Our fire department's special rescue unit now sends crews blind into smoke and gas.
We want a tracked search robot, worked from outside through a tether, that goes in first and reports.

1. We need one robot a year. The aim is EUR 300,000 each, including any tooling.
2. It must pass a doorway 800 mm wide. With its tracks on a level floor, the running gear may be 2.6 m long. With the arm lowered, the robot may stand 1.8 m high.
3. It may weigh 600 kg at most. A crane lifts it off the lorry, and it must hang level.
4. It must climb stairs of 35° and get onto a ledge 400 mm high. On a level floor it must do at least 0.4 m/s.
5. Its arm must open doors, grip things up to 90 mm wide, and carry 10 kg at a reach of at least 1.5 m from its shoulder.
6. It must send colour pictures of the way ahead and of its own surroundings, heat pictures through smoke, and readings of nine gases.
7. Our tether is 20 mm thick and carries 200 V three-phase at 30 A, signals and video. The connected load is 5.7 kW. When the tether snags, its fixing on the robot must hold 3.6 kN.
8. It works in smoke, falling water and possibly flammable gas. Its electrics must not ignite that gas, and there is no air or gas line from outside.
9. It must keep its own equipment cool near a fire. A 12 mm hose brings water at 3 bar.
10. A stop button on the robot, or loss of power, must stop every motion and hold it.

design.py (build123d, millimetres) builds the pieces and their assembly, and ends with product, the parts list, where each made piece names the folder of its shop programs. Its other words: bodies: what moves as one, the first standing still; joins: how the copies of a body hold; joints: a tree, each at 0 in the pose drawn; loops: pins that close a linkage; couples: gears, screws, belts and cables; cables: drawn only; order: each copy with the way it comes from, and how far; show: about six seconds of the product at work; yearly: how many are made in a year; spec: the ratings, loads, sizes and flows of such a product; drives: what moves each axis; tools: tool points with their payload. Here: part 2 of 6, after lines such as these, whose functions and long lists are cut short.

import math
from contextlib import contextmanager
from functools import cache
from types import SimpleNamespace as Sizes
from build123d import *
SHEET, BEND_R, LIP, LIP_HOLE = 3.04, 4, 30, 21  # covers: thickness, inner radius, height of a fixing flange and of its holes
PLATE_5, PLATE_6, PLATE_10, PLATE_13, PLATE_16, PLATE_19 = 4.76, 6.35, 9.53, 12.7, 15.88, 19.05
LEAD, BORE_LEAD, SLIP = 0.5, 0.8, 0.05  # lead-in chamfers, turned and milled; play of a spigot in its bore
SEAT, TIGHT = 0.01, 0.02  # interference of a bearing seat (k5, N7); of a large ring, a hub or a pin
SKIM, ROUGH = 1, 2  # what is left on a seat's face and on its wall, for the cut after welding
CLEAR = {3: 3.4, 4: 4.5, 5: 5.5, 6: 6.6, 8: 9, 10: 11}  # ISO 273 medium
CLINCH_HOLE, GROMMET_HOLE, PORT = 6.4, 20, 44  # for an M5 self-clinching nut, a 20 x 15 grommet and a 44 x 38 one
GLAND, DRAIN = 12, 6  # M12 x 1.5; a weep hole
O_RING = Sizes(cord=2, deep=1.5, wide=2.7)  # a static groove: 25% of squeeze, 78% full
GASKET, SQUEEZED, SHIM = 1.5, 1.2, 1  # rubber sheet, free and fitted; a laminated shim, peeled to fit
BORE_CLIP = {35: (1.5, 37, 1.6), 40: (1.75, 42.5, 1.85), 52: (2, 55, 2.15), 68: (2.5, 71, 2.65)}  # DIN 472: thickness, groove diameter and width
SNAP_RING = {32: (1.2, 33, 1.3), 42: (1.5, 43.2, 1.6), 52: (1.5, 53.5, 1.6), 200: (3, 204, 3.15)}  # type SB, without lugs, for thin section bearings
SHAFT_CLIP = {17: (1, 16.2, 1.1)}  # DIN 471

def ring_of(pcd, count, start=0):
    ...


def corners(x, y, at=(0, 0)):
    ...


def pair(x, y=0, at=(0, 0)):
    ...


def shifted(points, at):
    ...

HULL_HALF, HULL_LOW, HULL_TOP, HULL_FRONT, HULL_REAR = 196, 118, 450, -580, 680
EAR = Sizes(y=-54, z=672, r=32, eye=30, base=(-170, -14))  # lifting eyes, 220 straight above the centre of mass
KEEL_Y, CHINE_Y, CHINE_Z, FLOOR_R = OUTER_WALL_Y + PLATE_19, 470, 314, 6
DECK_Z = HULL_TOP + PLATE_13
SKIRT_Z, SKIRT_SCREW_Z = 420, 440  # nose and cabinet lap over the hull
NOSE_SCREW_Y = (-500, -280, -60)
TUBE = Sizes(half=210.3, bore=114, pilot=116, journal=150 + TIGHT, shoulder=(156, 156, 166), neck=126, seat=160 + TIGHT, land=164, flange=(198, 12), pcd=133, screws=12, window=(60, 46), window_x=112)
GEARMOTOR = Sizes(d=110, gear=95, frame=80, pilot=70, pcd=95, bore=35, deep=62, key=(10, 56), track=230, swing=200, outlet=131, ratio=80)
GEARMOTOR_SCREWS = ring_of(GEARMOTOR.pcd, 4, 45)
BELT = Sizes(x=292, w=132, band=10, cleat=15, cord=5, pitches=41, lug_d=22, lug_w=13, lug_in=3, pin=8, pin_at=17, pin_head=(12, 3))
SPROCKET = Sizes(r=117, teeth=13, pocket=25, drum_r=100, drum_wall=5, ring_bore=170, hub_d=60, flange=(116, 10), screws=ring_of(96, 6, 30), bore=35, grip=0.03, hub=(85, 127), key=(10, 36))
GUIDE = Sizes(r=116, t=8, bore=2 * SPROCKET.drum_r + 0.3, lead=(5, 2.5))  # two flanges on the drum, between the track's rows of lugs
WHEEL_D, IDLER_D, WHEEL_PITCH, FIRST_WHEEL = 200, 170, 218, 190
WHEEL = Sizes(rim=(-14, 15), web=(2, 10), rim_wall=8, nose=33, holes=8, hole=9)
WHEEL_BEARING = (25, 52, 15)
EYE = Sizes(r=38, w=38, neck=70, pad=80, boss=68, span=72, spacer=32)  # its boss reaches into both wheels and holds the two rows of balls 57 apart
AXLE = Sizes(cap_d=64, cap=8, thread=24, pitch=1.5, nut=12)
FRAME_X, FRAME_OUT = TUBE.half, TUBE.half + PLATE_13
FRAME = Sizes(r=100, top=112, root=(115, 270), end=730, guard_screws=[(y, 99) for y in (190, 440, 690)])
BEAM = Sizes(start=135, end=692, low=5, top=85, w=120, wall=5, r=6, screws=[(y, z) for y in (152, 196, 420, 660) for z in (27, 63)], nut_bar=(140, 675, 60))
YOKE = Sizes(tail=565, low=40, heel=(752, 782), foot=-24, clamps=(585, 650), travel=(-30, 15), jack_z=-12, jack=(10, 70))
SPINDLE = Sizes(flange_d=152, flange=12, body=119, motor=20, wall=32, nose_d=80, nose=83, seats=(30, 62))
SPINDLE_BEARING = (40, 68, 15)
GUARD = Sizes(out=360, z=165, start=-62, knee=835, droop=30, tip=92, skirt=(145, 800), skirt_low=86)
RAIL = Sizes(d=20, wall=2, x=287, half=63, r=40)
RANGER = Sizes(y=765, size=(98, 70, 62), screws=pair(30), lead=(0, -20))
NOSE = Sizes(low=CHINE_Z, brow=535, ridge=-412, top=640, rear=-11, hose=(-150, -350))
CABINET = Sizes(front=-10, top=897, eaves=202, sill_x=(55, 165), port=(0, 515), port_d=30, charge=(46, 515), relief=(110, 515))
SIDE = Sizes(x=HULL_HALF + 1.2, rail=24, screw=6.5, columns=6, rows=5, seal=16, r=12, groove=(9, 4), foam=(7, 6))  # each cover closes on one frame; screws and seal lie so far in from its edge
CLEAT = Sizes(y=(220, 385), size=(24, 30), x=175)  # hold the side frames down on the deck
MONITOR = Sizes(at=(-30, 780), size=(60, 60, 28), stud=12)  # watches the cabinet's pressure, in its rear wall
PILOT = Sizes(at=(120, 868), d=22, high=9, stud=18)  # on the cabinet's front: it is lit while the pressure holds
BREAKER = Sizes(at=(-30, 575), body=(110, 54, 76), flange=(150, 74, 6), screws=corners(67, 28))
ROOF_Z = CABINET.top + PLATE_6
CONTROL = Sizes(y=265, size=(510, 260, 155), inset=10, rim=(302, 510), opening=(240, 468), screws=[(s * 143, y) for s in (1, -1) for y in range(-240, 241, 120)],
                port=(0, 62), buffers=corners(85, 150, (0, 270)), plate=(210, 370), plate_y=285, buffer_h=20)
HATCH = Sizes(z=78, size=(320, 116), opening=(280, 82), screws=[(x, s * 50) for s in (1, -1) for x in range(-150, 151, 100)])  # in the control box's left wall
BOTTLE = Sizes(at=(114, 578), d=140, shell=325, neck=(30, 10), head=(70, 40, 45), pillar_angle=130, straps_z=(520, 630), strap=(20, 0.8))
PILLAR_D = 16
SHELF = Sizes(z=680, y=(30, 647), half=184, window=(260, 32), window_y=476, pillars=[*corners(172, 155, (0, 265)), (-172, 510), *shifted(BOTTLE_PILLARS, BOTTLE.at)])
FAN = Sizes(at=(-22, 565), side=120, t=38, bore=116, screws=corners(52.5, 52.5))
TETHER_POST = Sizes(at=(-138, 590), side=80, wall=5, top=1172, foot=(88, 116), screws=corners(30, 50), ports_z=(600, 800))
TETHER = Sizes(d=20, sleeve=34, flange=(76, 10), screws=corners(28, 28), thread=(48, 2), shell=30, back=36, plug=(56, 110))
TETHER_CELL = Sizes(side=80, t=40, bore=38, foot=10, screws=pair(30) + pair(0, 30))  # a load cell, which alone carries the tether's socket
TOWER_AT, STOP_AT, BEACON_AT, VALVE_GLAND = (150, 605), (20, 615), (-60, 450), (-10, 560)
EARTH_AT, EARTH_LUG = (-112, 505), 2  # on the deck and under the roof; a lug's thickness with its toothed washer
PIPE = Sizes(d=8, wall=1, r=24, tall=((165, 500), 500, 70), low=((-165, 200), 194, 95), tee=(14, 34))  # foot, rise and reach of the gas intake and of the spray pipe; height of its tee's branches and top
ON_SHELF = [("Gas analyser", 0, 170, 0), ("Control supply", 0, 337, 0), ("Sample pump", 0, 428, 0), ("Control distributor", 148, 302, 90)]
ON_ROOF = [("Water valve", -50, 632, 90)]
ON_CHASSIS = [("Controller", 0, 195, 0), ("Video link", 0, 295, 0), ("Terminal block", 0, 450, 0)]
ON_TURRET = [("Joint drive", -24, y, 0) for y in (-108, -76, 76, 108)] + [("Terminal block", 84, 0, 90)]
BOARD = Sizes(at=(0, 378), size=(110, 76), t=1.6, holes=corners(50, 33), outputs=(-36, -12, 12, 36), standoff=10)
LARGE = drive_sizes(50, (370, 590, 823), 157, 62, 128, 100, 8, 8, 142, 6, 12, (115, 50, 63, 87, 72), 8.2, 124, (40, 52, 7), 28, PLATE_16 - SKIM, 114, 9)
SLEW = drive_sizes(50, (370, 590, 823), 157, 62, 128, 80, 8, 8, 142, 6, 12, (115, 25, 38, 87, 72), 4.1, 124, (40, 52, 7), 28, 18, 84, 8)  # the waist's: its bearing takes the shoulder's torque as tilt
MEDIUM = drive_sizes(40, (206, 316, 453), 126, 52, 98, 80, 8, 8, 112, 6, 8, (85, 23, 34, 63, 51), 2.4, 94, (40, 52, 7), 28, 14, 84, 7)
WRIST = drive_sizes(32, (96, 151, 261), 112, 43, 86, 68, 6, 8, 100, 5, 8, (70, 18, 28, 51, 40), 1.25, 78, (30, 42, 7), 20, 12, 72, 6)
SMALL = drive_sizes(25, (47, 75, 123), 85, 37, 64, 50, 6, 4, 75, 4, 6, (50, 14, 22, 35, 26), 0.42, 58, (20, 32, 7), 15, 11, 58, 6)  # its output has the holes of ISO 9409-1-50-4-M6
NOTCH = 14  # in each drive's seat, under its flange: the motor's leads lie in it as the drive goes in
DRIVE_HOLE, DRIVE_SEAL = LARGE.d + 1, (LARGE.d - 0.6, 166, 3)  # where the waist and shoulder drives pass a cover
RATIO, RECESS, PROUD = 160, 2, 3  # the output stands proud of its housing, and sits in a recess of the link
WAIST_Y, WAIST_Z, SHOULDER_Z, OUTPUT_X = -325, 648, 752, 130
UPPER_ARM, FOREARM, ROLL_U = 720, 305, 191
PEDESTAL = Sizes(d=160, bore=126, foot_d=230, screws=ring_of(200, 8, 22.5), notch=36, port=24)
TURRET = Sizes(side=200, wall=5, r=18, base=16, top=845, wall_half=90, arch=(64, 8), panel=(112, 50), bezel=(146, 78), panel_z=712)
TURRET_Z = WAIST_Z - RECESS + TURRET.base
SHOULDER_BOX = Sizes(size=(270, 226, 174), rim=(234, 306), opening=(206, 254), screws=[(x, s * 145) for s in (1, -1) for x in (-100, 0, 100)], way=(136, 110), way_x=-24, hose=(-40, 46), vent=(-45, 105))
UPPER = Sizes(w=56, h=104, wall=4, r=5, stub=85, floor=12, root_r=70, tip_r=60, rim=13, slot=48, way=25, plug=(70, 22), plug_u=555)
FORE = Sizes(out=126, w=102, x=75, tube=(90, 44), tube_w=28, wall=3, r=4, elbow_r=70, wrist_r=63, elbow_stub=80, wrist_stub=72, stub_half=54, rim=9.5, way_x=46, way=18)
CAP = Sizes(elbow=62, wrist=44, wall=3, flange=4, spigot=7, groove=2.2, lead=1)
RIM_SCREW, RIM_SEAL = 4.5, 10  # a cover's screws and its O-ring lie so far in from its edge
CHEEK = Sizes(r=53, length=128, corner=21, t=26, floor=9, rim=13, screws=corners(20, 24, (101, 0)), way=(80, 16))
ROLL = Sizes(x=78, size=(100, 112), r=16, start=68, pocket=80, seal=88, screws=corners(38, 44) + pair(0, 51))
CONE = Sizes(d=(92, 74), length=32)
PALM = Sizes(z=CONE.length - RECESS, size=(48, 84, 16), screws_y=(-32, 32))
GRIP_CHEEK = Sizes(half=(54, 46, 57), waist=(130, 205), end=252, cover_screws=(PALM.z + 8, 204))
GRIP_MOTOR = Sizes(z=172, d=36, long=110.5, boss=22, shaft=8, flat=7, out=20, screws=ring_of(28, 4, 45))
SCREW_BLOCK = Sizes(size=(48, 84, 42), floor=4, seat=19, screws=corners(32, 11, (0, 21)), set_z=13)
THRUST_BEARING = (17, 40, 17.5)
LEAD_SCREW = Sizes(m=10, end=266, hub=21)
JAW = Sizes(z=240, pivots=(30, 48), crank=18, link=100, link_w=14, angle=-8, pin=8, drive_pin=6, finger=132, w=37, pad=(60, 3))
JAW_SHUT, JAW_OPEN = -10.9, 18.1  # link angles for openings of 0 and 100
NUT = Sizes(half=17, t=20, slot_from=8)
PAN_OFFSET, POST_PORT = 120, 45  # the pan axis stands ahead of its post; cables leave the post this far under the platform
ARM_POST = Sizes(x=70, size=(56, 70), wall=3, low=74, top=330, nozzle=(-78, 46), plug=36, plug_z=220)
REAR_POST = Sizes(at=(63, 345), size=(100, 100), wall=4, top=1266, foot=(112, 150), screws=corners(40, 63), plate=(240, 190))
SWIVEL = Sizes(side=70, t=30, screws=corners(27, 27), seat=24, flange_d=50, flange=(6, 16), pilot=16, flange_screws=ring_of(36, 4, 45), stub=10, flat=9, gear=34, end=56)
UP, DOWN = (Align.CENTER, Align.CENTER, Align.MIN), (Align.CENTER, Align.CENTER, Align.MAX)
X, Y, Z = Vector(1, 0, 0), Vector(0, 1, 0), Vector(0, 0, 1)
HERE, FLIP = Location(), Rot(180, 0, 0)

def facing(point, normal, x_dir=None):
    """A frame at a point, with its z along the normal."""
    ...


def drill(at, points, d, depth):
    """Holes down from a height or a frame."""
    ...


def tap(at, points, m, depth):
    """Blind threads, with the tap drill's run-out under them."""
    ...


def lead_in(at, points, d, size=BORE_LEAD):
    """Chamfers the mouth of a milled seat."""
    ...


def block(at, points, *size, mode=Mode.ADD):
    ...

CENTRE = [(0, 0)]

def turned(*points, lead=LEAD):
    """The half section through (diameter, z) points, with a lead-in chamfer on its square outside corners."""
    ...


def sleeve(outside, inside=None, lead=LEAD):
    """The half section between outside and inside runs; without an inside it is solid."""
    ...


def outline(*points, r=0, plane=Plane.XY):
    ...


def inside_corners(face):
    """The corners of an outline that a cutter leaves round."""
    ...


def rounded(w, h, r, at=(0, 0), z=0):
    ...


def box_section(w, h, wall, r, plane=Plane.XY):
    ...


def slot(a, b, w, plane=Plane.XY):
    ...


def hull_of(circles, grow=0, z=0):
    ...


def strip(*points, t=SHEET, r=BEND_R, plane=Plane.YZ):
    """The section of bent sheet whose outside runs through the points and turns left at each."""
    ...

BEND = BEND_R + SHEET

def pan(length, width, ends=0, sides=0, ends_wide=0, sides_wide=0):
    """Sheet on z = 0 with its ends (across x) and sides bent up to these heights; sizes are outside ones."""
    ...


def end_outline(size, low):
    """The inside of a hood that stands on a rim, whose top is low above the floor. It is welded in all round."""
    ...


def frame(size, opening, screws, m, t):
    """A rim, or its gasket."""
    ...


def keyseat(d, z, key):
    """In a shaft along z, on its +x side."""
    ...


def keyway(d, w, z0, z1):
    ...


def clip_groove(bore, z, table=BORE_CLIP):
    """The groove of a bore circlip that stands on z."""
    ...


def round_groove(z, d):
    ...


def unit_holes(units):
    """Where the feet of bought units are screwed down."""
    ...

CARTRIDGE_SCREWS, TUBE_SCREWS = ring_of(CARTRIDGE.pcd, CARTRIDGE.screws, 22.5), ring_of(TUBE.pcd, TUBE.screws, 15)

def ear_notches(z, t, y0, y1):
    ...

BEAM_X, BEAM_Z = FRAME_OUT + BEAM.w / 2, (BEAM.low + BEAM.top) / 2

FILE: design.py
def make_jack_lug():
    """Closes the beam's end and guides the yoke; the jack screw's head bears on its tongue, clear of the idlers. y is up from the swing axis."""
    x, ceiling = BELT.x - BEAM_X, BEAM.top - BEAM.wall
    with BuildPart() as lug:
        with BuildSketch():
            add(rounded(BEAM.w, BEAM.top - BEAM.low + 4, BEAM.r, (0, BEAM_Z + 2)))
            add(rounded(EYE.w, 2 * (BEAM.low - YOKE.foot), 4, (x, BEAM.low)))
            with Locations((x, (YOKE.low + ceiling) / 2)):
                Rectangle(EYE.w + 0.6, ceiling - YOKE.low + 0.6, mode=Mode.SUBTRACT)
        extrude(amount=PLATE_13 / 2, both=True)
    return lug.part


def wheel_blank(d):
    w, bore = WHEEL, WHEEL_BEARING[0]
    return sleeve((w.rim[0], (d, w.rim[1])), (w.rim[0], (d - 2 * w.rim_wall, 0), (bore + SLIP, w.web[1]), (d - 2 * w.rim_wall - 8, w.rim[1])))


def wheel(d):
    w = WHEEL
    with BuildPart() as disc:
        revolve(wheel_blank(d), Axis.Z)
        revolve(sleeve((0, (d - 2 * w.rim_wall, w.web[0])), (0, (w.nose, w.web[0])), lead=0), Axis.Z, mode=Mode.SUBTRACT)  # the nose that is left bears on the inner ring alone
        drill(w.web[1], ring_of(d - 62, w.holes), w.hole, w.web[1] - w.web[0])
    return disc.part


def make_road_wheel():
    return wheel(WHEEL_D)


def make_idler():
    return wheel(IDLER_D)


WHEEL_FACE = EYE.span / 2 + WHEEL.web[1]


def make_wheel_axle():
    """Its black head is the hub cap."""
    a = AXLE
    with BuildPart() as axle:
        revolve(sleeve((-WHEEL_FACE - a.nut - 3, (a.thread, 3 - WHEEL_FACE), (a.thread - 2.4, 6 - WHEEL_FACE), (WHEEL_BEARING[0] + SEAT, WHEEL_FACE), (a.cap_d, WHEEL_FACE + a.cap))), Axis.Z)
        drill(WHEEL_FACE + a.cap, pair(18), 5.5, 5)  # for a pin spanner
    return axle.part


def make_spindle():
    s, (_, seat, width), (_, groove, clip_w) = SPINDLE, SPINDLE_BEARING, BORE_CLIP[SPINDLE_BEARING[1]]
    start, clip = -PLATE_13 - 5, s.seats[1] + width
    with BuildPart() as spindle:
        revolve(sleeve((start, (TUBE.pilot - SLIP, 0), (s.flange_d, s.flange), (s.body, s.wall), (s.nose_d, s.nose)),
                       (start, (GEARMOTOR.d + 1, s.motor), (GEARMOTOR.pilot + SLIP, s.motor + 5), (seat - 8, s.seats[0]), (seat - SEAT, clip), (groove, clip + clip_w), (seat - SEAT, s.nose))), Axis.Z)
        drill(s.flange, TUBE_SCREWS, CLEAR[8], s.flange)
        drill(s.wall, GEARMOTOR_SCREWS, CLEAR[8], s.wall - s.motor)
    return spindle.part


SHAFT_KEYS = (SPINDLE.motor - 30, sum(SPROCKET.hub) / 2)


def make_drive_shaft():
    s, (journal, _, width), end = SPINDLE, SPINDLE_BEARING, SPROCKET.hub[1] - 0.5
    with BuildPart() as shaft:
        revolve(sleeve((s.motor + 2 - GEARMOTOR.deep, (GEARMOTOR.bore - 0.02, s.seats[0] - 2), (journal + SEAT, s.seats[0] + width), (journal + 7, s.seats[1]), (journal + SEAT, SPROCKET.hub[0]), (SPROCKET.bore + SPROCKET.grip, end))), Axis.Z)
        keyseat(GEARMOTOR.bore, SHAFT_KEYS[0], GEARMOTOR.key)
        keyseat(SPROCKET.bore, SHAFT_KEYS[1], SPROCKET.key)
        tap(end, CENTRE, 8, 16)
    return shaft.part


DISC_Z = (BELT.x - BELT.w / 2 + 0.5 - FRAME_OUT, BELT.x + BELT.w / 2 - 0.5 - PLATE_13 - FRAME_OUT)


def toothed_disc(bore):
    with BuildPart() as disc:
        Cylinder(SPROCKET.r, PLATE_13, align=UP)
        drill(PLATE_13, ring_of(2 * (SPROCKET.r - BELT.lug_in), SPROCKET.teeth), SPROCKET.pocket, PLATE_13)
        fillet(disc.edges().filter_by(Axis.Z).filter_by(lambda e: abs(math.hypot(e.center().X, e.center().Y) - SPROCKET.r) < 0.01 and abs(e.center().Y) > 1), 4)
        drill(PLATE_13, CENTRE, bore, PLATE_13)
    return disc.part


def make_sprocket_disc():
    with BuildPart() as disc:
        add(toothed_disc(SPROCKET.hub_d + SLIP))
        drill(PLATE_13, SPROCKET.screws, CLEAR[8], PLATE_13)
        drill(PLATE_13, SPROCKET.screws, 15, 3)
    return disc.part


def make_sprocket_ring():
    return toothed_disc(SPROCKET.ring_bore)


def make_sprocket_drum():
    """Welded to disc and ring from inside, clear of the track's lugs."""
    with BuildPart() as drum:
        Cylinder(SPROCKET.drum_r, DISC_Z[1] - DISC_Z[0] - PLATE_13, align=UP)
        Hole(SPROCKET.drum_r - SPROCKET.drum_wall)
    return drum.part


def make_guide_ring():
    """Its face z = 0 lies in line with the wheels' outer faces, 2 from a row of lugs, which its bevel leads in."""
    g, (high, deep) = GUIDE, GUIDE.lead
    return solid_of(turned((g.bore, 0), (2 * (g.r - high), 0), (2 * g.r, deep), (2 * g.r, g.t), (g.bore, g.t)))


def make_sprocket_hub():
    """Steel, and shrunk on: the fit alone carries twice the track's peak torque."""
    s, (flange, t) = SPROCKET, SPROCKET.flange
    with BuildPart() as hub:
        revolve(sleeve((s.hub[0], (s.hub_d, DISC_Z[1] - t), (flange, DISC_Z[1]), (s.hub_d, s.hub[1])), (s.hub[0], (s.bore, s.hub[1]))), Axis.Z)
        keyway(s.bore, s.key[0], *s.hub)
        drill(DISC_Z[1], s.screws, 8, t)
        drill(DISC_Z[1], GEARMOTOR_SCREWS, CLEAR[8], t)  # a straight driver reaches the motor's screws through these
    return hub.part


def make_hub_cap():
    with BuildPart() as cap:
        Cylinder(SPROCKET.hub_d / 2 - 1, SHEET, align=UP)
        Hole(CLEAR[8] / 2)
    return cap.part


GUARD_IN = FRAME_X - SHEET


def guard(hand):
    """In the crawler's own coordinates."""
    g, droop = GUARD, math.radians(GUARD.droop)
    top, edge = g.z + SHEET, GUARD_IN + BEND
    with BuildPart() as sheet:
        extrude(strip((g.knee + g.tip * math.cos(droop), top - g.tip * math.sin(droop)), (g.knee, top), (g.start, top), plane=Plane.YZ.offset(edge)), g.out - edge)
        extrude(strip((edge + 1, top), (GUARD_IN, top), (GUARD_IN, g.skirt_low), plane=Plane.XZ.offset(-g.skirt[1])), g.skirt[1] - g.skirt[0], dir=-Y)
        drill(facing((FRAME_X, 0, 0), X), FRAME.guard_screws, CLEAR[6], SHEET)
        drill(top, shifted(RANGER.screws, (RAIL.x, RANGER.y)), CLEAR[5], SHEET)
        drill(top, shifted([RANGER.lead], (RAIL.x, RANGER.y)), 9, SHEET)
        if hand < 0:
            mirror(about=Plane.YZ, mode=Mode.REPLACE)
    return sheet.part


def make_left_guard():
    return guard(1)


def make_right_guard():
    return guard(-1)


RAIL_Z = GUARD.z + SHEET + RAIL.d / 2
RAIL_KNEE, RAIL_TIP = GUARD.knee + (RAIL.r - BEND) * math.tan(math.radians(GUARD.droop / 2)), GUARD.tip - 7


def pipe(points, r, d, wall):
    """Bent tube along the points, with one bend radius."""
    with BuildPart() as tube:
        with BuildLine() as path:
            bent_path(points, r)
        with BuildSketch(Plane(points[0], z_dir=Vector(points[1]) - Vector(points[0]))):
            Circle(d / 2)
            Circle(d / 2 - wall, mode=Mode.SUBTRACT)
        sweep(path=path.wire())
    return tube.part


def bent_path(points, r):
    p, at = [Vector(q) for q in points], Vector(points[0])
    for a, b, c in zip(p, p[1:], p[2:]):
        before, after = (b - a).normalized(), (c - b).normalized()
        back = r * math.tan(math.radians(before.get_angle(after)) / 2)
        Line(at, b - before * back)
        TangentArc(b - before * back, at := b + after * back, tangent=before)
    Line(at, p[-1])


def rail_points():
    droop = math.radians(GUARD.droop)
    side = [(GUARD.start, 0), (RAIL_KNEE, 0), (RAIL_KNEE + RAIL_TIP * math.cos(droop), -RAIL_TIP * math.sin(droop))]
    return [(RAIL.half, y, z) for y, z in side] + [(-RAIL.half, y, z) for y, z in side[::-1]]


def make_guard_rail():
    return pipe(rail_points(), RAIL.r, RAIL.d, RAIL.wall)


def make_cross_rail():
    with BuildPart() as tube:
        Cylinder(RAIL.d / 2, 2 * RAIL.half - RAIL.d)
        Hole(RAIL.d / 2 - RAIL.wall)
    return tube.part


# ---------------------------------------------------------------- nose, cabinet and control box
NOSE_LINE = [(NOSE.rear, NOSE.top), (NOSE.ridge, NOSE.top), (HULL_FRONT - SHEET, NOSE.brow), (HULL_FRONT - SHEET, NOSE.low)]
CABINET_H = CABINET.top - DECK_Z
SILL_SCREWS = [(s * x, y) for s in (1, -1) for x in CABINET.sill_x for y in (CABINET.front + LIP / 2 + 3, HULL_REAR - LIP / 2 - 3)]
SIDE_IN, CLEAT_SCREWS = SIDE.x - PLATE_10, [(s * CLEAT.x, y) for s in (1, -1) for y in CLEAT.y]
NOSE_HOSE_IN = (PIPE.low[0][0], -35)


def make_nose_skin():
    with BuildPart() as skin:
        extrude(strip(*NOSE_LINE[:-1], (HULL_FRONT - SHEET, DECK_Z + 0.5)), HULL_HALF, both=True)
        drill(NOSE.top, [(0, WAIST_Y)], DRIVE_HOLE, SHEET)
        drill(NOSE.top, [NOSE.hose, NOSE_HOSE_IN], GROMMET_HOLE, SHEET)
        ear_notches(NOSE.top - SHEET, SHEET, EAR.y - EAR.r - 20, EAR.y + EAR.r + 4)
    return skin.part


def make_nose_cheek():
    with BuildPart() as cheek:
        extrude(outline(*NOSE_LINE, (-CHINE_Y, NOSE.low), (-CHINE_Y + 60, SKIRT_Z), (NOSE.rear, SKIRT_Z), r=BEND), SHEET)
        drill(SHEET, [(y, SKIRT_SCREW_Z) for y in NOSE_SCREW_Y], CLEAR[5], SHEET)
    return cheek.part


def on_end(x, z):
    return x, z - (CABINET.top + DECK_Z) / 2


def end_blank():
    """Lies on its outer face; y is up. Roof, side frames and sill are welded to it all along."""
    Box(2 * SIDE_IN, CABINET_H, SHEET, align=UP)
    drill(SHEET, [on_end(*CABINET.port)], CABINET.port_d, SHEET)


def make_cabinet_front():
    with BuildPart() as end:
        end_blank()
        drill(SHEET, [on_end(-PILOT.at[0], PILOT.at[1])], GLAND + 0.2, SHEET)
    return end.part


def make_cabinet_end():
    with BuildPart() as end:
        end_blank()
        drill(SHEET, [on_end(*CABINET.relief)], CABINET.port_d, SHEET)
        drill(SHEET, [on_end(*CABINET.charge), on_end(*MONITOR.at)], GLAND + 0.2, SHEET)
        extrude(rounded(BREAKER.body[0] + 1, BREAKER.body[1] + 1, 2, on_end(*BREAKER.at)), SHEET, mode=Mode.SUBTRACT)
        drill(SHEET, shifted(BREAKER.screws, on_end(*BREAKER.at)), CLINCH_HOLE, SHEET)
    return end.part


def make_cabinet_sill():
    """y runs in from the cabinet's end; it is welded along its top edge, so that its underside stays flat."""
    with BuildPart() as sill:
        extrude(rounded(2 * SIDE_IN - 0.3, LIP - SHEET, BEND_R + 0.2, (0, (LIP + SHEET) / 2)), PLATE_10)
        drill(PLATE_10, [(x, y - CABINET.front) for x, y in SILL_SCREWS if y < CABINET_MIDDLE], CLEAR[6], PLATE_10)
    return sill.part


CABINET_MIDDLE, CABINET_L = (CABINET.front + HULL_REAR) / 2, HULL_REAR - CABINET.front
SIDE_SCREWS = [((CABINET_L - 2 * SIDE.screw) * (i / (SIDE.columns - 1) - 0.5), (CABINET_H - 2 * SIDE.screw) * (k / (SIDE.rows - 1) - 0.5))
               for i in range(SIDE.columns) for k in range(SIDE.rows) if i in (0, SIDE.columns - 1) or k in (0, SIDE.rows - 1)]


def side_seal(w, z=0):
    """A band of this width along the line of a side's gasket."""
    with BuildSketch(Plane.XY.offset(z)) as band:
        for grow, mode in ((w, Mode.ADD), (-w, Mode.SUBTRACT)):
            RectangleRounded(CABINET_L - 2 * SIDE.seal + grow, CABINET_H - 2 * SIDE.seal + grow, SIDE.r + grow / 2, mode=mode)
    return band.sketch


def side_frame_blank():
    with BuildPart() as plate:
        Box(CABINET_L, CABINET_H, PLATE_10, align=UP)
        extrude(rounded(CABINET_L - 2 * SIDE.rail, CABINET_H - 2 * SIDE.rail, 6), PLATE_10, mode=Mode.SUBTRACT)
        drill(PLATE_10, SIDE_SCREWS, 5, PLATE_10)
    return plate.part


def make_side_frame():
    """One piece of plate, so that the gasket's land has no step; y is up, and the groove faces out."""
    with BuildPart() as plate:
        add(side_frame_blank())
        extrude(side_seal(SIDE.groove[0], PLATE_10), -SIDE.groove[1], mode=Mode.SUBTRACT)
    return plate.part


def make_frame_cleat():
    """Its origin is its screw; it is welded to the side frame along its top edge."""
    with BuildPart() as cleat:
        extrude(rounded(*CLEAT.size, 2, (SIDE_IN - CLEAT.size[0] / 2 - CLEAT.x, 0)), PLATE_10)
        drill(PLATE_10, CENTRE, CLEAR[6], PLATE_10)
    return cleat.part


def make_cabinet_side():
    """Screwed home on its frame alone, under the roof's eaves; its skirt hangs free over the deck's joint, as a drip edge."""
    top, low = CABINET_H / 2 - 0.5, on_end(0, SKIRT_Z)[1]
    with BuildPart() as side:
        extrude(rounded(CABINET_L, top - low, 3, (0, (top + low) / 2)), SHEET)
        drill(SHEET, SIDE_SCREWS, CLEAR[5], SHEET)
    return side.part


def make_side_gasket():
    """Endless, of closed-cell foam; the cover squeezes it by a third, with about 0.4 N a mm."""
    with BuildPart() as gasket:
        extrude(side_seal(SIDE.foam[0]), SIDE.foam[1])
    return gasket.part


PIPE_FEET, RIM_SCREWS = [PIPE.tall[0], PIPE.low[0]], shifted(CONTROL.screws, (0, CONTROL.y))


def make_roof():
    """It is also the floor of the control box."""
    p = TETHER_POST
    with BuildPart() as roof:
        extrude(rounded(2 * CABINET.eaves, CABINET_L, 2, (0, CABINET_MIDDLE)), PLATE_6)
        extrude(rounded(p.side + 0.3, p.side + 0.3, 2 * p.wall, p.at), PLATE_6, mode=Mode.SUBTRACT)
        drill(PLATE_6, CONTROL.buffers + RIM_SCREWS, 6, PLATE_6)
        drill(PLATE_6, [CONTROL.port], PORT, PLATE_6)
        drill(PLATE_6, [STOP_AT], 22.3, PLATE_6)  # IEC 60947-5-1 panel hole
        drill(PLATE_6, [TOWER_AT], 13, PLATE_6)
        drill(PLATE_6, shifted(pair(0, 52), TOWER_AT) + unit_holes(ON_ROOF) + [EARTH_AT], 5, PLATE_6)
        drill(PLATE_6, PIPE_FEET + [VALVE_GLAND], GLAND, PLATE_6)
    return roof.part


def make_shelf():
    """The fan blows down through it, and the air comes back up by the cable way in front. The bottle's bay is open to the left."""
    (front, rear), (x, y), (w, l) = SHELF.y, TETHER_POST.at, TETHER_POST.foot
    with BuildPart() as shelf:
        extrude(outline((-SHELF.half, front), (SHELF.half, front), (SHELF.half, rear), (x + w / 2 + 5, rear), (x + w / 2 + 5, y - l / 2 - 5), (-SHELF.half, y - l / 2 - 5), r=4), PLATE_6)
        extrude(rounded(2 * SHELF.half - 60, 70, 12, (0, front)), PLATE_6, mode=Mode.SUBTRACT)
        extrude(rounded(*SHELF.window, 12, (0, SHELF.window_y)), PLATE_6, mode=Mode.SUBTRACT)
        drill(PLATE_6, [FAN.at], FAN.bore, PLATE_6)
        drill(PLATE_6, shifted(FAN.screws, FAN.at), 4, PLATE_6)
        extrude(slot((BOTTLE.at[0] + 1.5, BOTTLE.at[1]), (2 * SHELF.half, BOTTLE.at[1]), BOTTLE.d + 4), PLATE_6, mode=Mode.SUBTRACT)
        for x, y in CLEAT_SCREWS:  # the cabinet's cleats pass here as it comes down
            extrude(rounded(CLEAT.size[0] + 8, CLEAT.size[1] + 8, 4, (x, y)), PLATE_6, mode=Mode.SUBTRACT)
        drill(PLATE_6, SHELF.pillars, CLEAR[6], PLATE_6)
        drill(PLATE_6, unit_holes(ON_SHELF), 5, PLATE_6)
    return shelf.part


def make_shelf_pillar():
    with BuildPart() as pillar:
        Cylinder(PILLAR_D / 2, SHELF.z - DECK_Z, align=UP)
        tap(SHELF.z - DECK_Z, CENTRE, 6, 16)
        tap(facing((0, 0, 0), -Z), CENTRE, 6, 16)
    return pillar.part


def in_control_box(points):
    """Robot x and y as the control box sees them: its own x runs along the robot."""
    return [(y - CONTROL.y, -x) for x, y in points]


CONTROL_LOW = SQUEEZED + PLATE_6


def make_control_rim():
    return frame(CONTROL.rim, CONTROL.opening, CONTROL.screws, 6, PLATE_6)


def make_control_gasket():
    return frame(CONTROL.rim, CONTROL.opening, CONTROL.screws, 6, GASKET)


def make_control_end():
    with BuildPart() as end:
        extrude(end_outline(CONTROL.size, CONTROL_LOW), SHEET)
    return end.part


def make_hatch():
    with BuildPart() as lid:
        extrude(rounded(*HATCH.size, 4), SHEET)
        drill(SHEET, HATCH.screws, CLEAR[5], SHEET)
    return lid.part


def make_hatch_gasket():
    return frame(HATCH.size, HATCH.opening, HATCH.screws, 5, GASKET)


POST_SCREWS, HOOD_NUTS = shifted(REAR_POST.screws, REAR_POST.at), shifted(pair(0, 48), BEACON_AT)
HATCH_FRAME = facing((0, CONTROL.size[1] / 2, CONTROL.size[2] - HATCH.z), Y)


def make_control_hood():
    """Lies on its back."""
    over, (l, w, h) = lambda points: [(x, -y) for x, y in in_control_box(points)], CONTROL.size
    with BuildPart() as sheet:
        pan(l, w, sides=h - CONTROL_LOW)
        extrude(rounded(*HATCH.opening, 6).moved(HATCH_FRAME), -SHEET, mode=Mode.SUBTRACT)
        drill(HATCH_FRAME, HATCH.screws, CLINCH_HOLE, SHEET)
        drill(SHEET, over(HOOD_NUTS), CLINCH_HOLE, SHEET)
        drill(SHEET, over(POST_SCREWS), CLEAR[5], SHEET)
        drill(SHEET, over([REAR_POST.at]), GROMMET_HOLE, SHEET)
        drill(SHEET, over([BEACON_AT]), 11, SHEET)
    return sheet.part


def make_post_plate():  # stiffens the hood under the rear post
    with BuildPart() as plate:
        extrude(rounded(*REAR_POST.plate, 8, (0, REAR_POST.at[1])), PLATE_6)
        drill(PLATE_6, POST_SCREWS, 5, PLATE_6)
        drill(PLATE_6, [REAR_POST.at, HOOD_NUTS[1]], GROMMET_HOLE, PLATE_6)
    return plate.part


def make_chassis_plate():
    with BuildPart() as plate:
        extrude(rounded(*CONTROL.plate, 8, (0, CONTROL.plate_y)), PLATE_6)
        drill(PLATE_6, CONTROL.buffers, CLEAR[6], PLATE_6)
        drill(PLATE_6, unit_holes(ON_CHASSIS), 5, PLATE_6)
        drill(PLATE_6, shifted(BOARD.holes, BOARD.at), 3, PLATE_6)
    return plate.part


def make_valve_board():
    with BuildPart() as board:
        Box(*BOARD.size, BOARD.t, align=UP)
        drill(BOARD.t, BOARD.holes, 3.2, BOARD.t)
    return board.part


def square_post(w, h, wall, length):
    extrude(box_section(w, h, wall, 2 * wall), length)


TETHER_LOW = DECK_Z + PLATE_6
TETHER_PORTS = [facing((TETHER_POST.side / 2, 0, z - TETHER_LOW), X) for z in TETHER_POST.ports_z]


def make_tether_post():
    """Runs through the roof down to the deck, so that these two take the tether's pull. Its lower part is open to the cabinet, by the two ports where the cables leave."""
    p = TETHER_POST
    with BuildPart() as tube:
        square_post(p.side, p.side, p.wall, p.top - TETHER_LOW)
        for at in TETHER_PORTS:
            drill(at, CENTRE, GROMMET_HOLE, p.wall)
    return tube.part


def post_foot(size, screws, m):
    with BuildPart() as foot:
        extrude(rounded(*size, 6), PLATE_6)
        drill(PLATE_6, screws, CLEAR[m], PLATE_6)
        drill(PLATE_6, CENTRE, PORT, PLATE_6)
    return foot.part


def make_tether_foot():
    return post_foot(TETHER_POST.foot, TETHER_POST.screws, 6)


def make_tether_cap():
    with BuildPart() as cap:
        extrude(rounded(TETHER_POST.side, TETHER_POST.side, 2 * TETHER_POST.wall), PLATE_19)
        drill(PLATE_19, CENTRE, TETHER.back + 1, PLATE_19)
        drill(PLATE_19, TETHER_CELL.screws, 6, PLATE_19)
    return cap.part


def pipe_points(rise, reach):
    return [(0, 0, 0), (0, 0, rise), (reach, 0, rise)]


def make_tall_pipe():
    return pipe(pipe_points(*PIPE.tall[1:]), PIPE.r, PIPE.d, PIPE.wall)


def make_low_pipe():
    return pipe(pipe_points(*PIPE.low[1:]), PIPE.r, PIPE.d, PIPE.wall)


# ---------------------------------------------------------------- joint drives, with z = 0 on the output face
def motor_housing(j):
    (d, stack, *_), (_, seat, width), (_, groove, ring) = j.motor, j.bearing, SNAP_RING[j.bearing[1]]
    with BuildPart() as housing:
        revolve(sleeve((-j.back, (j.can, -j.flange - 8), (j.pilot - SLIP, -j.flange), (j.d, -j.length), (j.can - SLIP, 3 - j.length)),
                       (-j.back, (seat - 4, -j.seat - width), (seat - SEAT, -j.seat), (groove, ring - j.seat), (seat - SEAT, -j.room), (d - 3, -j.stack - stack), (d + SLIP, 3 - j.length))), Axis.Z)
        drill(-j.length, j.mounts, CLEAR[j.m], j.flange - j.length)
        tap(facing((0, 0, -j.back), -Z, -X), j.brake_screws, 3, 7)
        drill(facing((j.can / 2 + 1, 0, 5 - j.room), X), CENTRE, max(7.5, j.lead + 0.5), 10)  # motor leads
    return housing.part


def rotor_shaft(j):
    journal = j.bearing[0]
    with BuildPart() as shaft:
        revolve(sleeve((-j.end, (journal - 2, 0.5 - j.seat - j.bearing[2]), (journal + SEAT, -j.seat), (journal + 3, -j.stack - j.motor[1]), (j.motor[4] - SLIP, -j.length - 4), (j.hub_d, -j.length), (j.bore + 6 - SLIP, 2 - j.length)),
                       (-j.end, (j.bore, 2 - j.length)), lead=0.3), Axis.Z)
        drill(-j.length, j.hub_screws, CLEAR[3], 4)
    return shaft.part


def liner(j):
    with BuildPart() as tube:
        Cylinder(j.liner / 2, j.end + 1, align=DOWN)
        Hole(j.liner / 2 - 1)
    return tube.part


def make_large_motor_housing():
    return motor_housing(LARGE)


def make_waist_motor_housing():
    return motor_housing(SLEW)


def make_medium_motor_housing():
    return motor_housing(MEDIUM)


def make_wrist_motor_housing():
    return motor_housing(WRIST)


def make_small_motor_housing():
    return motor_housing(SMALL)


def make_large_rotor_shaft():
    return rotor_shaft(LARGE)


def make_waist_rotor_shaft():
    return rotor_shaft(SLEW)


def make_medium_rotor_shaft():
    return rotor_shaft(MEDIUM)


def make_wrist_rotor_shaft():
    return rotor_shaft(WRIST)


def make_small_rotor_shaft():
    return rotor_shaft(SMALL)


def make_large_liner():
    return liner(LARGE)


def make_waist_liner():
    return liner(SLEW)


def make_medium_liner():
    return liner(MEDIUM)


def make_wrist_liner():
    return liner(WRIST)


def make_small_liner():
    return liner(SMALL)


def rough_seat(j, z):
    """A drive's seat as it is welded in."""
    drill(z - SKIM, CENTRE, j.d + 0.6 - 2 * ROUGH, z - SKIM)
    drill(z + j.wall, CENTRE, j.pilot - 2 * ROUGH, j.wall + SKIM)


def drive_seat(j, z):
    """Takes a drive that comes from below z = 0; its flange bears at the height z."""
    drill(z, CENTRE, j.d + 0.6, z)
    drill(z + j.wall, CENTRE, j.pilot, j.wall)
    lead_in(facing((0, 0, z), -Z), CENTRE, j.pilot, LEAD)
    drill(z + j.wall, j.mounts, j.m, j.wall)

def notch_line(j, turn):
    return [ring_of(2 * r, 1, turn)[0] for r in (j.can / 2 - NOTCH, j.notch - NOTCH / 2)]


def lead_notch(j, z, depth, turn=0):
    extrude(slot(*notch_line(j, turn), NOTCH, Plane.XY.offset(z)), depth, mode=Mode.SUBTRACT)


def output_seat(j, floor):
    """Takes a drive's output in a recess of the face z = 0."""
    drill(RECESS, CENTRE, j.out + SLIP, RECESS)
    lead_in(FLIP, CENTRE, j.out + SLIP, LEAD)
    drill(floor, j.outputs, CLEAR[j.out_m], floor)


def cable_bore(j, floor):
    drill(floor, CENTRE, j.liner - 1, floor)


# ---------------------------------------------------------------- pedestal and turret
PEDESTAL_H = WAIST_Z - SLEW.flange - DECK_Z - PLATE_13


PEDESTAL_NOTCH = SLEW.room - SLEW.flange - 5  # down to the middle of the port


def pedestal_blank():
    p = PEDESTAL
    with BuildPart() as tube:
        revolve(sleeve((0, (p.d, PEDESTAL_H)), (0, (p.bore, PEDESTAL_H - 12), (SLEW.pilot, PEDESTAL_H))), Axis.Z)
        tap(PEDESTAL_H, SLEW.mounts, SLEW.m, SLEW.wall)
        drill(facing((p.d / 2 + 1, 0, PEDESTAL_H - PEDESTAL_NOTCH), X), CENTRE, p.port, 25)
    return tube.part


def make_pedestal():
    with BuildPart() as tube:
        add(pedestal_blank())
        lead_notch(SLEW, PEDESTAL_H - PEDESTAL_NOTCH, PEDESTAL_NOTCH)
    return tube.part


def make_pedestal_foot():
    """The arm's trunk cable lies in its notch."""
    p = PEDESTAL
    with BuildPart() as foot:
        Cylinder(p.foot_d / 2, PLATE_13, align=UP)
        drill(PLATE_13, CENTRE, p.bore, PLATE_13)
        block(0, [(p.foot_d / 2, 0)], p.foot_d, p.notch, PLATE_13, mode=Mode.SUBTRACT)
        drill(PLATE_13, p.screws, CLEAR[10], PLATE_13)
    return foot.part


def turret_base_blank():
    with BuildPart() as base:
        extrude(rounded(TURRET.side, TURRET.side, TURRET.r), TURRET.base)
        cable_bore(SLEW, TURRET.base)
    return base.part


def make_turret_base():
    """Its seat is cut in the welded turret."""
    with BuildPart() as base:
        add(turret_base_blank())
        output_seat(SLEW, TURRET.base)
    return base.part


def turret_wall_blank():
    """Its origin lies on the shoulder axis; y is up. The arch in its foot keeps the weld away from the heads of the waist's screws."""
    t, foot = TURRET, TURRET_Z - SHOULDER_Z
    with BuildPart() as wall:
        extrude(outline((-t.wall_half, foot), (t.wall_half, foot), (t.wall_half, t.top - SHOULDER_Z), (-t.wall_half, t.top - SHOULDER_Z)), PLATE_16)
        extrude(rounded(t.arch[0], 2 * t.arch[1], 5, (0, foot)), PLATE_16, mode=Mode.SUBTRACT)
        drill(PLATE_16, CENTRE, LARGE.pilot - 2 * ROUGH, PLATE_16)
    return wall.part


def make_turret_wall():
    """Its seat is faced and bored in the welded turret, through the shell's opening."""
    j = LARGE
    with BuildPart() as wall:
        add(turret_wall_blank())
        drill(PLATE_16, CENTRE, j.d + 0.6, SKIM)
        drill(j.wall, CENTRE, j.pilot, j.wall)
        lead_in(j.wall, CENTRE, j.pilot)
        lead_notch(j, 0, j.wall, 90)
        drill(j.wall, j.mounts, j.m, j.wall)
    return wall.part


def make_drive_seal():
    bore, d, t = DRIVE_SEAL
    with BuildPart() as ring:
        Cylinder(d / 2, t, align=UP)
        Hole(bore / 2)
    return ring.part


def turret_blank():
    with BuildPart() as shell:
        extrude(box_section(TURRET.side, TURRET.side, TURRET.wall, TURRET.r), TURRET.top - TURRET_Z)
    return shell.part


PANEL_SCREWS = corners(TURRET.bezel[0] / 2 - 8, TURRET.bezel[1] / 2 - 8)


def make_turret_shell():
    t, front = TURRET, facing((0, -TURRET.side / 2, TURRET.panel_z - TURRET_Z), -Y)
    with BuildPart() as shell:
        add(turret_blank())
        drill(facing((t.side / 2, 0, SHOULDER_Z - TURRET_Z), X), CENTRE, DRIVE_HOLE, t.wall + 2)
        drill(front, PANEL_SCREWS, 4, t.wall)
        drill(front, CENTRE, 12.5, t.wall)
    return shell.part


def make_panel_bezel():
    with BuildPart() as bezel:
        extrude(rounded(*TURRET.bezel, 4), PLATE_6)
        extrude(rounded(*TURRET.panel, 3), PLATE_6, mode=Mode.SUBTRACT)
        drill(PLATE_6, PANEL_SCREWS, CLEAR[4], PLATE_6)
    return bezel.part


def make_shoulder_tray():
    """Welded onto the turret, it is the floor of the shoulder box."""
    b = SHOULDER_BOX
    with BuildPart() as plate:
        extrude(rounded(*b.rim, 4), PLATE_6)
        extrude(rounded(*b.way, 12, (b.way_x, 0)), PLATE_6, mode=Mode.SUBTRACT)
        drill(PLATE_6, b.screws + unit_holes(ON_TURRET), 5, PLATE_6)
    return plate.part


def make_shoulder_rim():
    return frame(SHOULDER_BOX.rim, SHOULDER_BOX.opening, SHOULDER_BOX.screws, 5, PLATE_6)


def make_shoulder_gasket():
    return frame(SHOULDER_BOX.rim, SHOULDER_BOX.opening, SHOULDER_BOX.screws, 5, GASKET)


SHOULDER_LOW = 2 * PLATE_6 + SQUEEZED
HOSE_PORT = facing((SHOULDER_BOX.hose[0], -SHOULDER_BOX.size[1] / 2, SHOULDER_BOX.size[2] - SHOULDER_BOX.hose[1]), -Y)


def make_shoulder_hood():
    """Lies on its back."""
    l, w, h = SHOULDER_BOX.size
    with BuildPart() as sheet:
        pan(l, w, sides=h - SHOULDER_LOW)
        drill(HOSE_PORT, CENTRE, GROMMET_HOLE, SHEET)
    return sheet.part


def make_shoulder_back():
    with BuildPart() as end:
        extrude(end_outline(SHOULDER_BOX.size, SHOULDER_LOW), SHEET)
    return end.part


def make_shoulder_front():
    with BuildPart() as end:
        add(make_shoulder_back())
        drill(SHEET, [SHOULDER_BOX.vent], CABINET.port_d, SHEET)
    return end.part


# ---------------------------------------------------------------- arm links; x runs along the link
def cover_screws(r):
    return ring_of(2 * (r - RIM_SCREW), 4, 45)


def arm_end_blank(j, r):
    """An end block of the upper arm: z runs out from the drive, the tube is welded to its +x face."""
    u = UPPER
    with BuildPart() as end:
        with BuildSketch() as flat:
            Circle(r)
            Rectangle(u.stub, u.h, align=(Align.MIN, Align.CENTER))
            fillet(inside_corners(flat.face()), 30)
        extrude(amount=u.w)
        drill(u.w, CENTRE, 2 * (r - u.rim), u.w - u.floor)
        cable_bore(j, u.floor)
        drill(facing((u.stub, 0, u.w / 2 + 5), X), CENTRE, u.way, u.stub - r + u.rim + 5)  # cable way
    return end.part


def arm_end(j, r):
    """Its seat and its cover's groove are cut in the welded arm."""
    u = UPPER
    with BuildPart() as end:
        add(arm_end_blank(j, r))
        output_seat(j, u.floor)
        round_groove(u.w, 2 * (r - RIM_SEAL))
        tap(u.w, cover_screws(r), 4, 11)
    return end.part


def make_shoulder_block():
    return arm_end(LARGE, UPPER.root_r)


def make_upper_elbow_block():
    return arm_end(MEDIUM, UPPER.tip_r)


UPPER_PLUG = facing((0, UPPER.w / 2, UPPER.plug_u - UPPER.stub), Y, Z)


def make_upper_arm_tube():
    with BuildPart() as tube:
        extrude(box_section(UPPER.h, UPPER.w, UPPER.wall, UPPER.r), UPPER_ARM - 2 * UPPER.stub)
        with BuildSketch(UPPER_PLUG):  # the cables are guided into the elbow here
            SlotOverall(*UPPER.plug)
        extrude(amount=-UPPER.wall, mode=Mode.SUBTRACT)
    return tube.part


UPPER_SCREWS = cover_screws(UPPER.root_r) + shifted(cover_screws(UPPER.tip_r), (UPPER_ARM, 0))


def make_upper_arm_cover():
    u = UPPER
    with BuildPart() as cover:
        with BuildSketch() as flat:
            Circle(u.root_r)
            with Locations((UPPER_ARM, 0)):
                Circle(u.tip_r)
            Rectangle(UPPER_ARM, u.h, align=(Align.MIN, Align.CENTER))
            fillet(inside_corners(flat.face()), 30)
            add(slot((u.stub + 10, 0), (UPPER_ARM - u.stub - 10, 0), u.slot), mode=Mode.SUBTRACT)
        extrude(amount=PLATE_6)
        drill(PLATE_6, UPPER_SCREWS, CLEAR[4], PLATE_6)
    return cover.part


POST_WAY, POST_WAY_X = FORE.way - 2, FORE.way_x + 1


def forearm_seat(j):
    return j.flange - OUTPUT_X + FORE.out


def forearm_end_blank(j, r, stub, post_seat=False):
    """An end block of the forearm: z runs in from the drive's side, y is up; the tubes are welded to the face at x = stub."""
    f, seat = FORE, forearm_seat(j)
    with BuildPart() as end:
        with BuildSketch() as flat:
            Circle(r)
            with Locations((stub / 2, 0)):
                Rectangle(abs(stub), 2 * f.stub_half)
            if post_seat:
                Rectangle(ARM_POST.size[0] + 12, ARM_POST.low, align=(Align.CENTER, Align.MIN))
            fillet(inside_corners(flat.face()), 9)
        extrude(amount=f.w)
        rough_seat(j, seat)
        drill(f.w, CENTRE, 2 * (r - f.rim - ROUGH), f.w - seat - j.wall)
        drill(facing((stub, 0, f.out - f.way_x), X if stub > 0 else -X), pair(f.tube_w - 3), f.way, abs(stub) - 25)  # cable ways
        if post_seat:
            drill(facing((0, ARM_POST.low, f.out - POST_WAY_X), Y), CENTRE, POST_WAY, 20)
    return end.part


def elbow_block_blank():
    return forearm_end_blank(MEDIUM, FORE.elbow_r, FORE.elbow_stub, True)


def wrist_block_blank():
    return forearm_end_blank(WRIST, FORE.wrist_r, -FORE.wrist_stub)


def forearm_end(blank, j, r, turn):
    """The drive's seat and the cap's bore are cut in the welded forearm."""
    f, seat = FORE, forearm_seat(j)
    with BuildPart() as end:
        add(blank)
        drive_seat(j, seat)
        lead_notch(j, seat, j.wall, turn)
        drill(f.w, CENTRE, 2 * (r - f.rim), f.w - seat - j.wall)
        lead_in(f.w, CENTRE, 2 * (r - f.rim), CAP.lead)
        tap(f.w, cover_screws(r), 4, 11)
    return end.part


def make_elbow_block():
    return forearm_end(elbow_block_blank(), MEDIUM, FORE.elbow_r, 0)


def make_wrist_block():
    return forearm_end(wrist_block_blank(), WRIST, FORE.wrist_r, 180)


def make_forearm_tube():
    with BuildPart() as tube:
        extrude(box_section(*FORE.tube, FORE.wall, FORE.r), FOREARM - FORE.elbow_stub - FORE.wrist_stub)
    return tube.part


def drive_cap(r, depth):
    """Its spigot carries an O-ring, which shuts brake and encoder in."""
    c, bore = CAP, 2 * (r - FORE.rim)
    spigot = bore - 2 * SLIP
    with BuildPart() as cap:
        revolve(sleeve((-c.spigot, (spigot, -c.groove - O_RING.wide), (bore - 2 * O_RING.deep, -c.groove), (spigot, 0), (2 * r, c.flange), (bore + 1, depth))), Axis.Z)
        drill(depth - c.wall, CENTRE, bore - 7, depth - c.wall + c.spigot)
        drill(c.flange, cover_screws(r), CLEAR[4], c.flange)
    return cap.part


def make_elbow_cap():
    return drive_cap(FORE.elbow_r, CAP.elbow)


def make_wrist_cap():
    return drive_cap(FORE.wrist_r, CAP.wrist)


CHEEK_LID_SCREWS = [(x, s * y) for s in (1, -1) for x, y in (*ring_of(2 * (CHEEK.r - RIM_SCREW), 1, 140), (20, CHEEK.r - RIM_SCREW), (85, CHEEK.r - RIM_SCREW),
                                                             (CHEEK.length + CHEEK.corner - RIM_SCREW, CHEEK.r - CHEEK.corner))]


def cheek_outline(grow=0):
    c = CHEEK
    return hull_of([(0, 0, c.r), (c.length, c.corner - c.r, c.corner), (c.length, c.r - c.corner, c.corner)], grow)


def make_wrist_cheek():
    c = CHEEK
    with BuildPart() as cheek:
        extrude(cheek_outline(), c.t)
        extrude(cheek_outline(-c.rim).moved(Pos(0, 0, c.floor)), c.t, mode=Mode.SUBTRACT)
        extrude((cheek_outline(O_RING.wide / 2 - RIM_SEAL) - cheek_outline(-O_RING.wide / 2 - RIM_SEAL)).moved(Pos(0, 0, c.t)), -O_RING.deep, mode=Mode.SUBTRACT)
        output_seat(WRIST, c.floor)
        cable_bore(WRIST, c.floor)
        drill(c.floor, c.screws, CLEAR[6], c.floor)
        drill(c.floor, [(c.way[0], 0)], c.way[1], c.floor)
        tap(c.t, CHEEK_LID_SCREWS, 4, 11)
    return cheek.part


def make_cheek_cover():
    with BuildPart() as cover:
        extrude(cheek_outline(), SHEET)
        drill(SHEET, CHEEK_LID_SCREWS, CLEAR[4], SHEET)
    return cover.part


ROLL_FRONT = ROLL_U - PROUD - 1
ROLL_SEAT = SMALL.flange - ROLL_U + ROLL_FRONT


def roll_housing_blank():
    """z runs back from its front face, x to the robot's left, y down."""
    r, length, seat = ROLL, ROLL_FRONT - ROLL.start, ROLL_SEAT
    side = facing((r.size[0] / 2, 0, ROLL_FRONT), X, -Z)
    with BuildPart() as housing:
        extrude(rounded(*r.size, r.r), length)
        drive_seat(SMALL, seat)
        drill(length, CENTRE, r.pocket, length - seat - SMALL.wall)
        round_groove(length, r.seal)
        tap(length, r.screws, 4, 11)
        tap(side, CHEEK.screws, 6, 13)
        drill(side, [(CHEEK.way[0], 0)], CHEEK.way[1], 14)  # cable way
    return housing.part


def make_roll_housing():
    with BuildPart() as housing:
        add(roll_housing_blank())
        lead_notch(SMALL, ROLL_SEAT, SMALL.wall)
    return housing.part


def make_roll_cover():
    with BuildPart() as cover:
        extrude(rounded(*ROLL.size, ROLL.r), SHEET)
        drill(SHEET, ROLL.screws, CLEAR[4], SHEET)
    return cover.part


def make_tool_cone():
    with BuildPart() as cone:
        revolve(turned((SMALL.liner - 1, RECESS), (SMALL.out + SLIP, RECESS), (SMALL.out + SLIP, 0), (CONE.d[0], 0), (CONE.d[0], 6), (CONE.d[1], CONE.length), (SMALL.liner - 1, CONE.length)), Axis.Z)
        drill(CONE.length, SMALL.outputs, CLEAR[6], CONE.length)
    return cone.part


# ---------------------------------------------------------------- gripper
def make_palm():
    w, h, t = PALM.size
    with BuildPart() as palm:
        Box(w, h, t, align=UP)
        drill(t, SMALL.outputs, CLEAR[6], t)
        drill(t, CENTRE, 12.5, t)
        for s in (1, -1):
            tap(facing((s * w / 2, 0, t / 2), s * X), [(y, 0) for y in PALM.screws_y], 5, 10)
            tap(facing((0, s * h / 2, t / 2), s * Y), CENTRE, 4, 9)
    return palm.part


CHEEK_SCREWS = [(y, PALM.z + PALM.size[2] / 2) for y in PALM.screws_y] + shifted(SCREW_BLOCK.screws, (0, GRIP_MOTOR.z))


def make_gripper_cheek():
    """x is the gripper's y, and y its z."""
    c, (root, waist, head) = GRIP_CHEEK, GRIP_CHEEK.half
    edge = [(waist, PALM.z), (root, PALM.z + 25), (root, c.waist[0] - 35), (waist, c.waist[0]), (waist, c.waist[1]), (head, JAW.z - 12), (head, c.end)]
    with BuildPart() as cheek:
        extrude(outline(*edge, *[(-y, z) for y, z in edge[::-1]], r=6), PLATE_5)
        drill(PLATE_5, CHEEK_SCREWS, CLEAR[5], PLATE_5)
        drill(PLATE_5, [(s * y, JAW.z) for s in (1, -1) for y in JAW.pivots], JAW.pin + 0.03, PLATE_5)
    return cheek.part


def make_gripper_cover():
    end = GRIP_MOTOR.z + SCREW_BLOCK.size[2]
    with BuildPart() as cover:
        extrude(rounded(PALM.size[0] - 0.6, end - PALM.z - 1, 2, (0, (end + PALM.z + 1) / 2)), SHEET)
        drill(SHEET, [(0, z) for z in GRIP_CHEEK.cover_screws], CLEAR[4], SHEET)
    return cover.part


GRIP_PILOT = GRIP_MOTOR.boss + 0.02


def make_screw_block():
    """The H7 bore for the motor's pilot is in line with the bearing's seat."""
    b, (w, h, t), (_, seat, width) = SCREW_BLOCK, SCREW_BLOCK.size, THRUST_BEARING
    with BuildPart() as body:
        Box(w, h, t, align=UP)
        drill(t, CENTRE, GRIP_PILOT, t)
        lead_in(FLIP, CENTRE, GRIP_PILOT, LEAD)
        drill(t, CENTRE, seat - 5, t - b.floor)
        drill(t, CENTRE, seat - SEAT, t - b.seat)
        lead_in(t, CENTRE, seat - SEAT)
        clip_groove(seat, b.seat + width)
        drill(b.floor, GRIP_MOTOR.screws, CLEAR[3], b.floor)
        drill(facing((0, h / 2, b.set_z), Y), CENTRE, 6.5, h / 2)  # reaches the set screw
        for s in (1, -1):
            for y, z in b.screws:
                tap(facing((s * w / 2, y, z), s * X), CENTRE, 5, 10)
            tap(facing((0, s * h / 2, GRIP_CHEEK.cover_screws[1] - GRIP_MOTOR.z), s * Y), CENTRE, 4, 9)
    return body.part


THRUST_END = SCREW_BLOCK.seat + THRUST_BEARING[2]


def make_lead_screw():
    """z = 0 is the motor's face."""
    s, journal, (_, groove, width), start = LEAD_SCREW, THRUST_BEARING[0], SHAFT_CLIP[THRUST_BEARING[0]], SCREW_BLOCK.floor + 4
    with BuildPart() as screw:
        revolve(sleeve((start, (s.hub, SCREW_BLOCK.seat), (journal + SEAT, THRUST_END), (groove, THRUST_END + width), (journal + SEAT, THRUST_END + 4), (s.m - 2.2, THRUST_END + 8), (s.m, s.end - GRIP_MOTOR.z))), Axis.Z)
        drill(facing((0, 0, start), -Z), CENTRE, GRIP_MOTOR.shaft + 0.02, GRIP_MOTOR.out - start + 2)
        drill(facing((0, s.hub / 2, SCREW_BLOCK.set_z), Y), CENTRE, 5, s.hub / 2)
    return screw.part


def make_grip_nut():
    with BuildPart() as nut:
        Box(JAW.w, 2 * NUT.half, NUT.t)
        for s in (1, -1):
            extrude(slot((s * (NUT.slot_from + JAW.drive_pin / 2), 0), (s * (NUT.half + 5), 0), JAW.drive_pin + 0.1, Plane.YZ), JAW.w, both=True, mode=Mode.SUBTRACT)
        Hole(LEAD_SCREW.m / 2)
    return nut.part


def jaw_link(crank):
    j = JAW
    with BuildPart() as link:
        with BuildSketch() as flat:
            add(slot((0, 0), (j.link, 0), j.link_w + 2))
            if crank:
                add(hull_of([(0, j.crank, j.drive_pin), (0, 0, j.link_w / 2 + 1), (30, 0, j.link_w / 2)]))
        extrude(amount=PLATE_5)
        drill(PLATE_5, [(0, 0), (j.link, 0)], j.pin - TIGHT, PLATE_5)
        if crank:
            drill(PLATE_5, [(0, j.crank)], j.drive_pin - TIGHT, PLATE_5)
    return link.part


def make_jaw_crank():
    return jaw_link(True)


def make_jaw_link():
    return jaw_link(False)


JAW_SPAN = JAW.pivots[1] - JAW.pivots[0]
FINGER_FACE = JAW.pad[1] - JAW.pivots[0] - JAW.link * math.sin(math.radians(JAW_SHUT))


def make_finger():
    """Its origin is the crank's pin; x points outward and y along the tool."""
    with BuildPart() as finger:
        extrude(outline((FINGER_FACE, -9), (JAW_SPAN + 9, -9), (JAW_SPAN + 9, 45), (JAW_SPAN - 2, JAW.finger), (FINGER_FACE, JAW.finger), r=3), JAW.w / 2, both=True)
        drill(JAW.w / 2, [(0, 0), (JAW_SPAN, 0)], JAW.pin + 0.03, JAW.w)
    return finger.part


def make_finger_pad():
    with BuildPart() as pad:
        extrude(rounded(JAW.pad[0], JAW.w - 1, 3), JAW.pad[1])
    return pad.part


# ---------------------------------------------------------------- camera heads
def post_ports(p, length):
    """Frames where cables leave a camera post, in front and behind."""
    return [facing((s * p.size[0] / 2, 0, length - POST_PORT), s * X) for s in (1, -1)]


def camera_post(p, length):
    with BuildPart() as tube:
        square_post(*p.size, p.wall, length)
        for at in post_ports(p, length):
            drill(at, CENTRE, GROMMET_HOLE, p.wall)
    return tube.part


POST_PLUG = facing((0, -ARM_POST.size[1] / 2, ARM_POST.plug_z - ARM_POST.low), -Y)


def make_arm_post():
    with BuildPart() as tube:
        add(camera_post(ARM_POST, ARM_POST.top - ARM_POST.low))
        drill(POST_PLUG, CENTRE, ARM_POST.plug, ARM_POST.wall)  # the cables are guided to the ports here
        drill(facing((ARM_POST.size[0] / 2, 0, DRAIN + 1), X), CENTRE, DRAIN, ARM_POST.wall)
    return tube.part


REAR_POST_LOW = ROOF_Z + CONTROL.size[2] + PLATE_6


def make_rear_post():
    with BuildPart() as tube:
        add(camera_post(REAR_POST, REAR_POST.top - REAR_POST_LOW))
        drill(facing((-REAR_POST.size[0] / 2, 0, 10), -X), CENTRE, 8, REAR_POST.wall)  # drain
    return tube.part


def make_rear_post_foot():
    return post_foot(REAR_POST.foot, REAR_POST.screws, 5)


def swivel_holes(at, depth):
    drill(at, CENTRE, SWIVEL.flange_d + 2, depth)
    drill(at, SWIVEL.screws, CLEAR[5], depth)


def flange_holes(at, depth, where=(0, 0)):
    drill(at, [where], SWIVEL.pilot + 0.2, depth)
    drill(at, shifted(SWIVEL.flange_screws, where), CLEAR[5], depth)
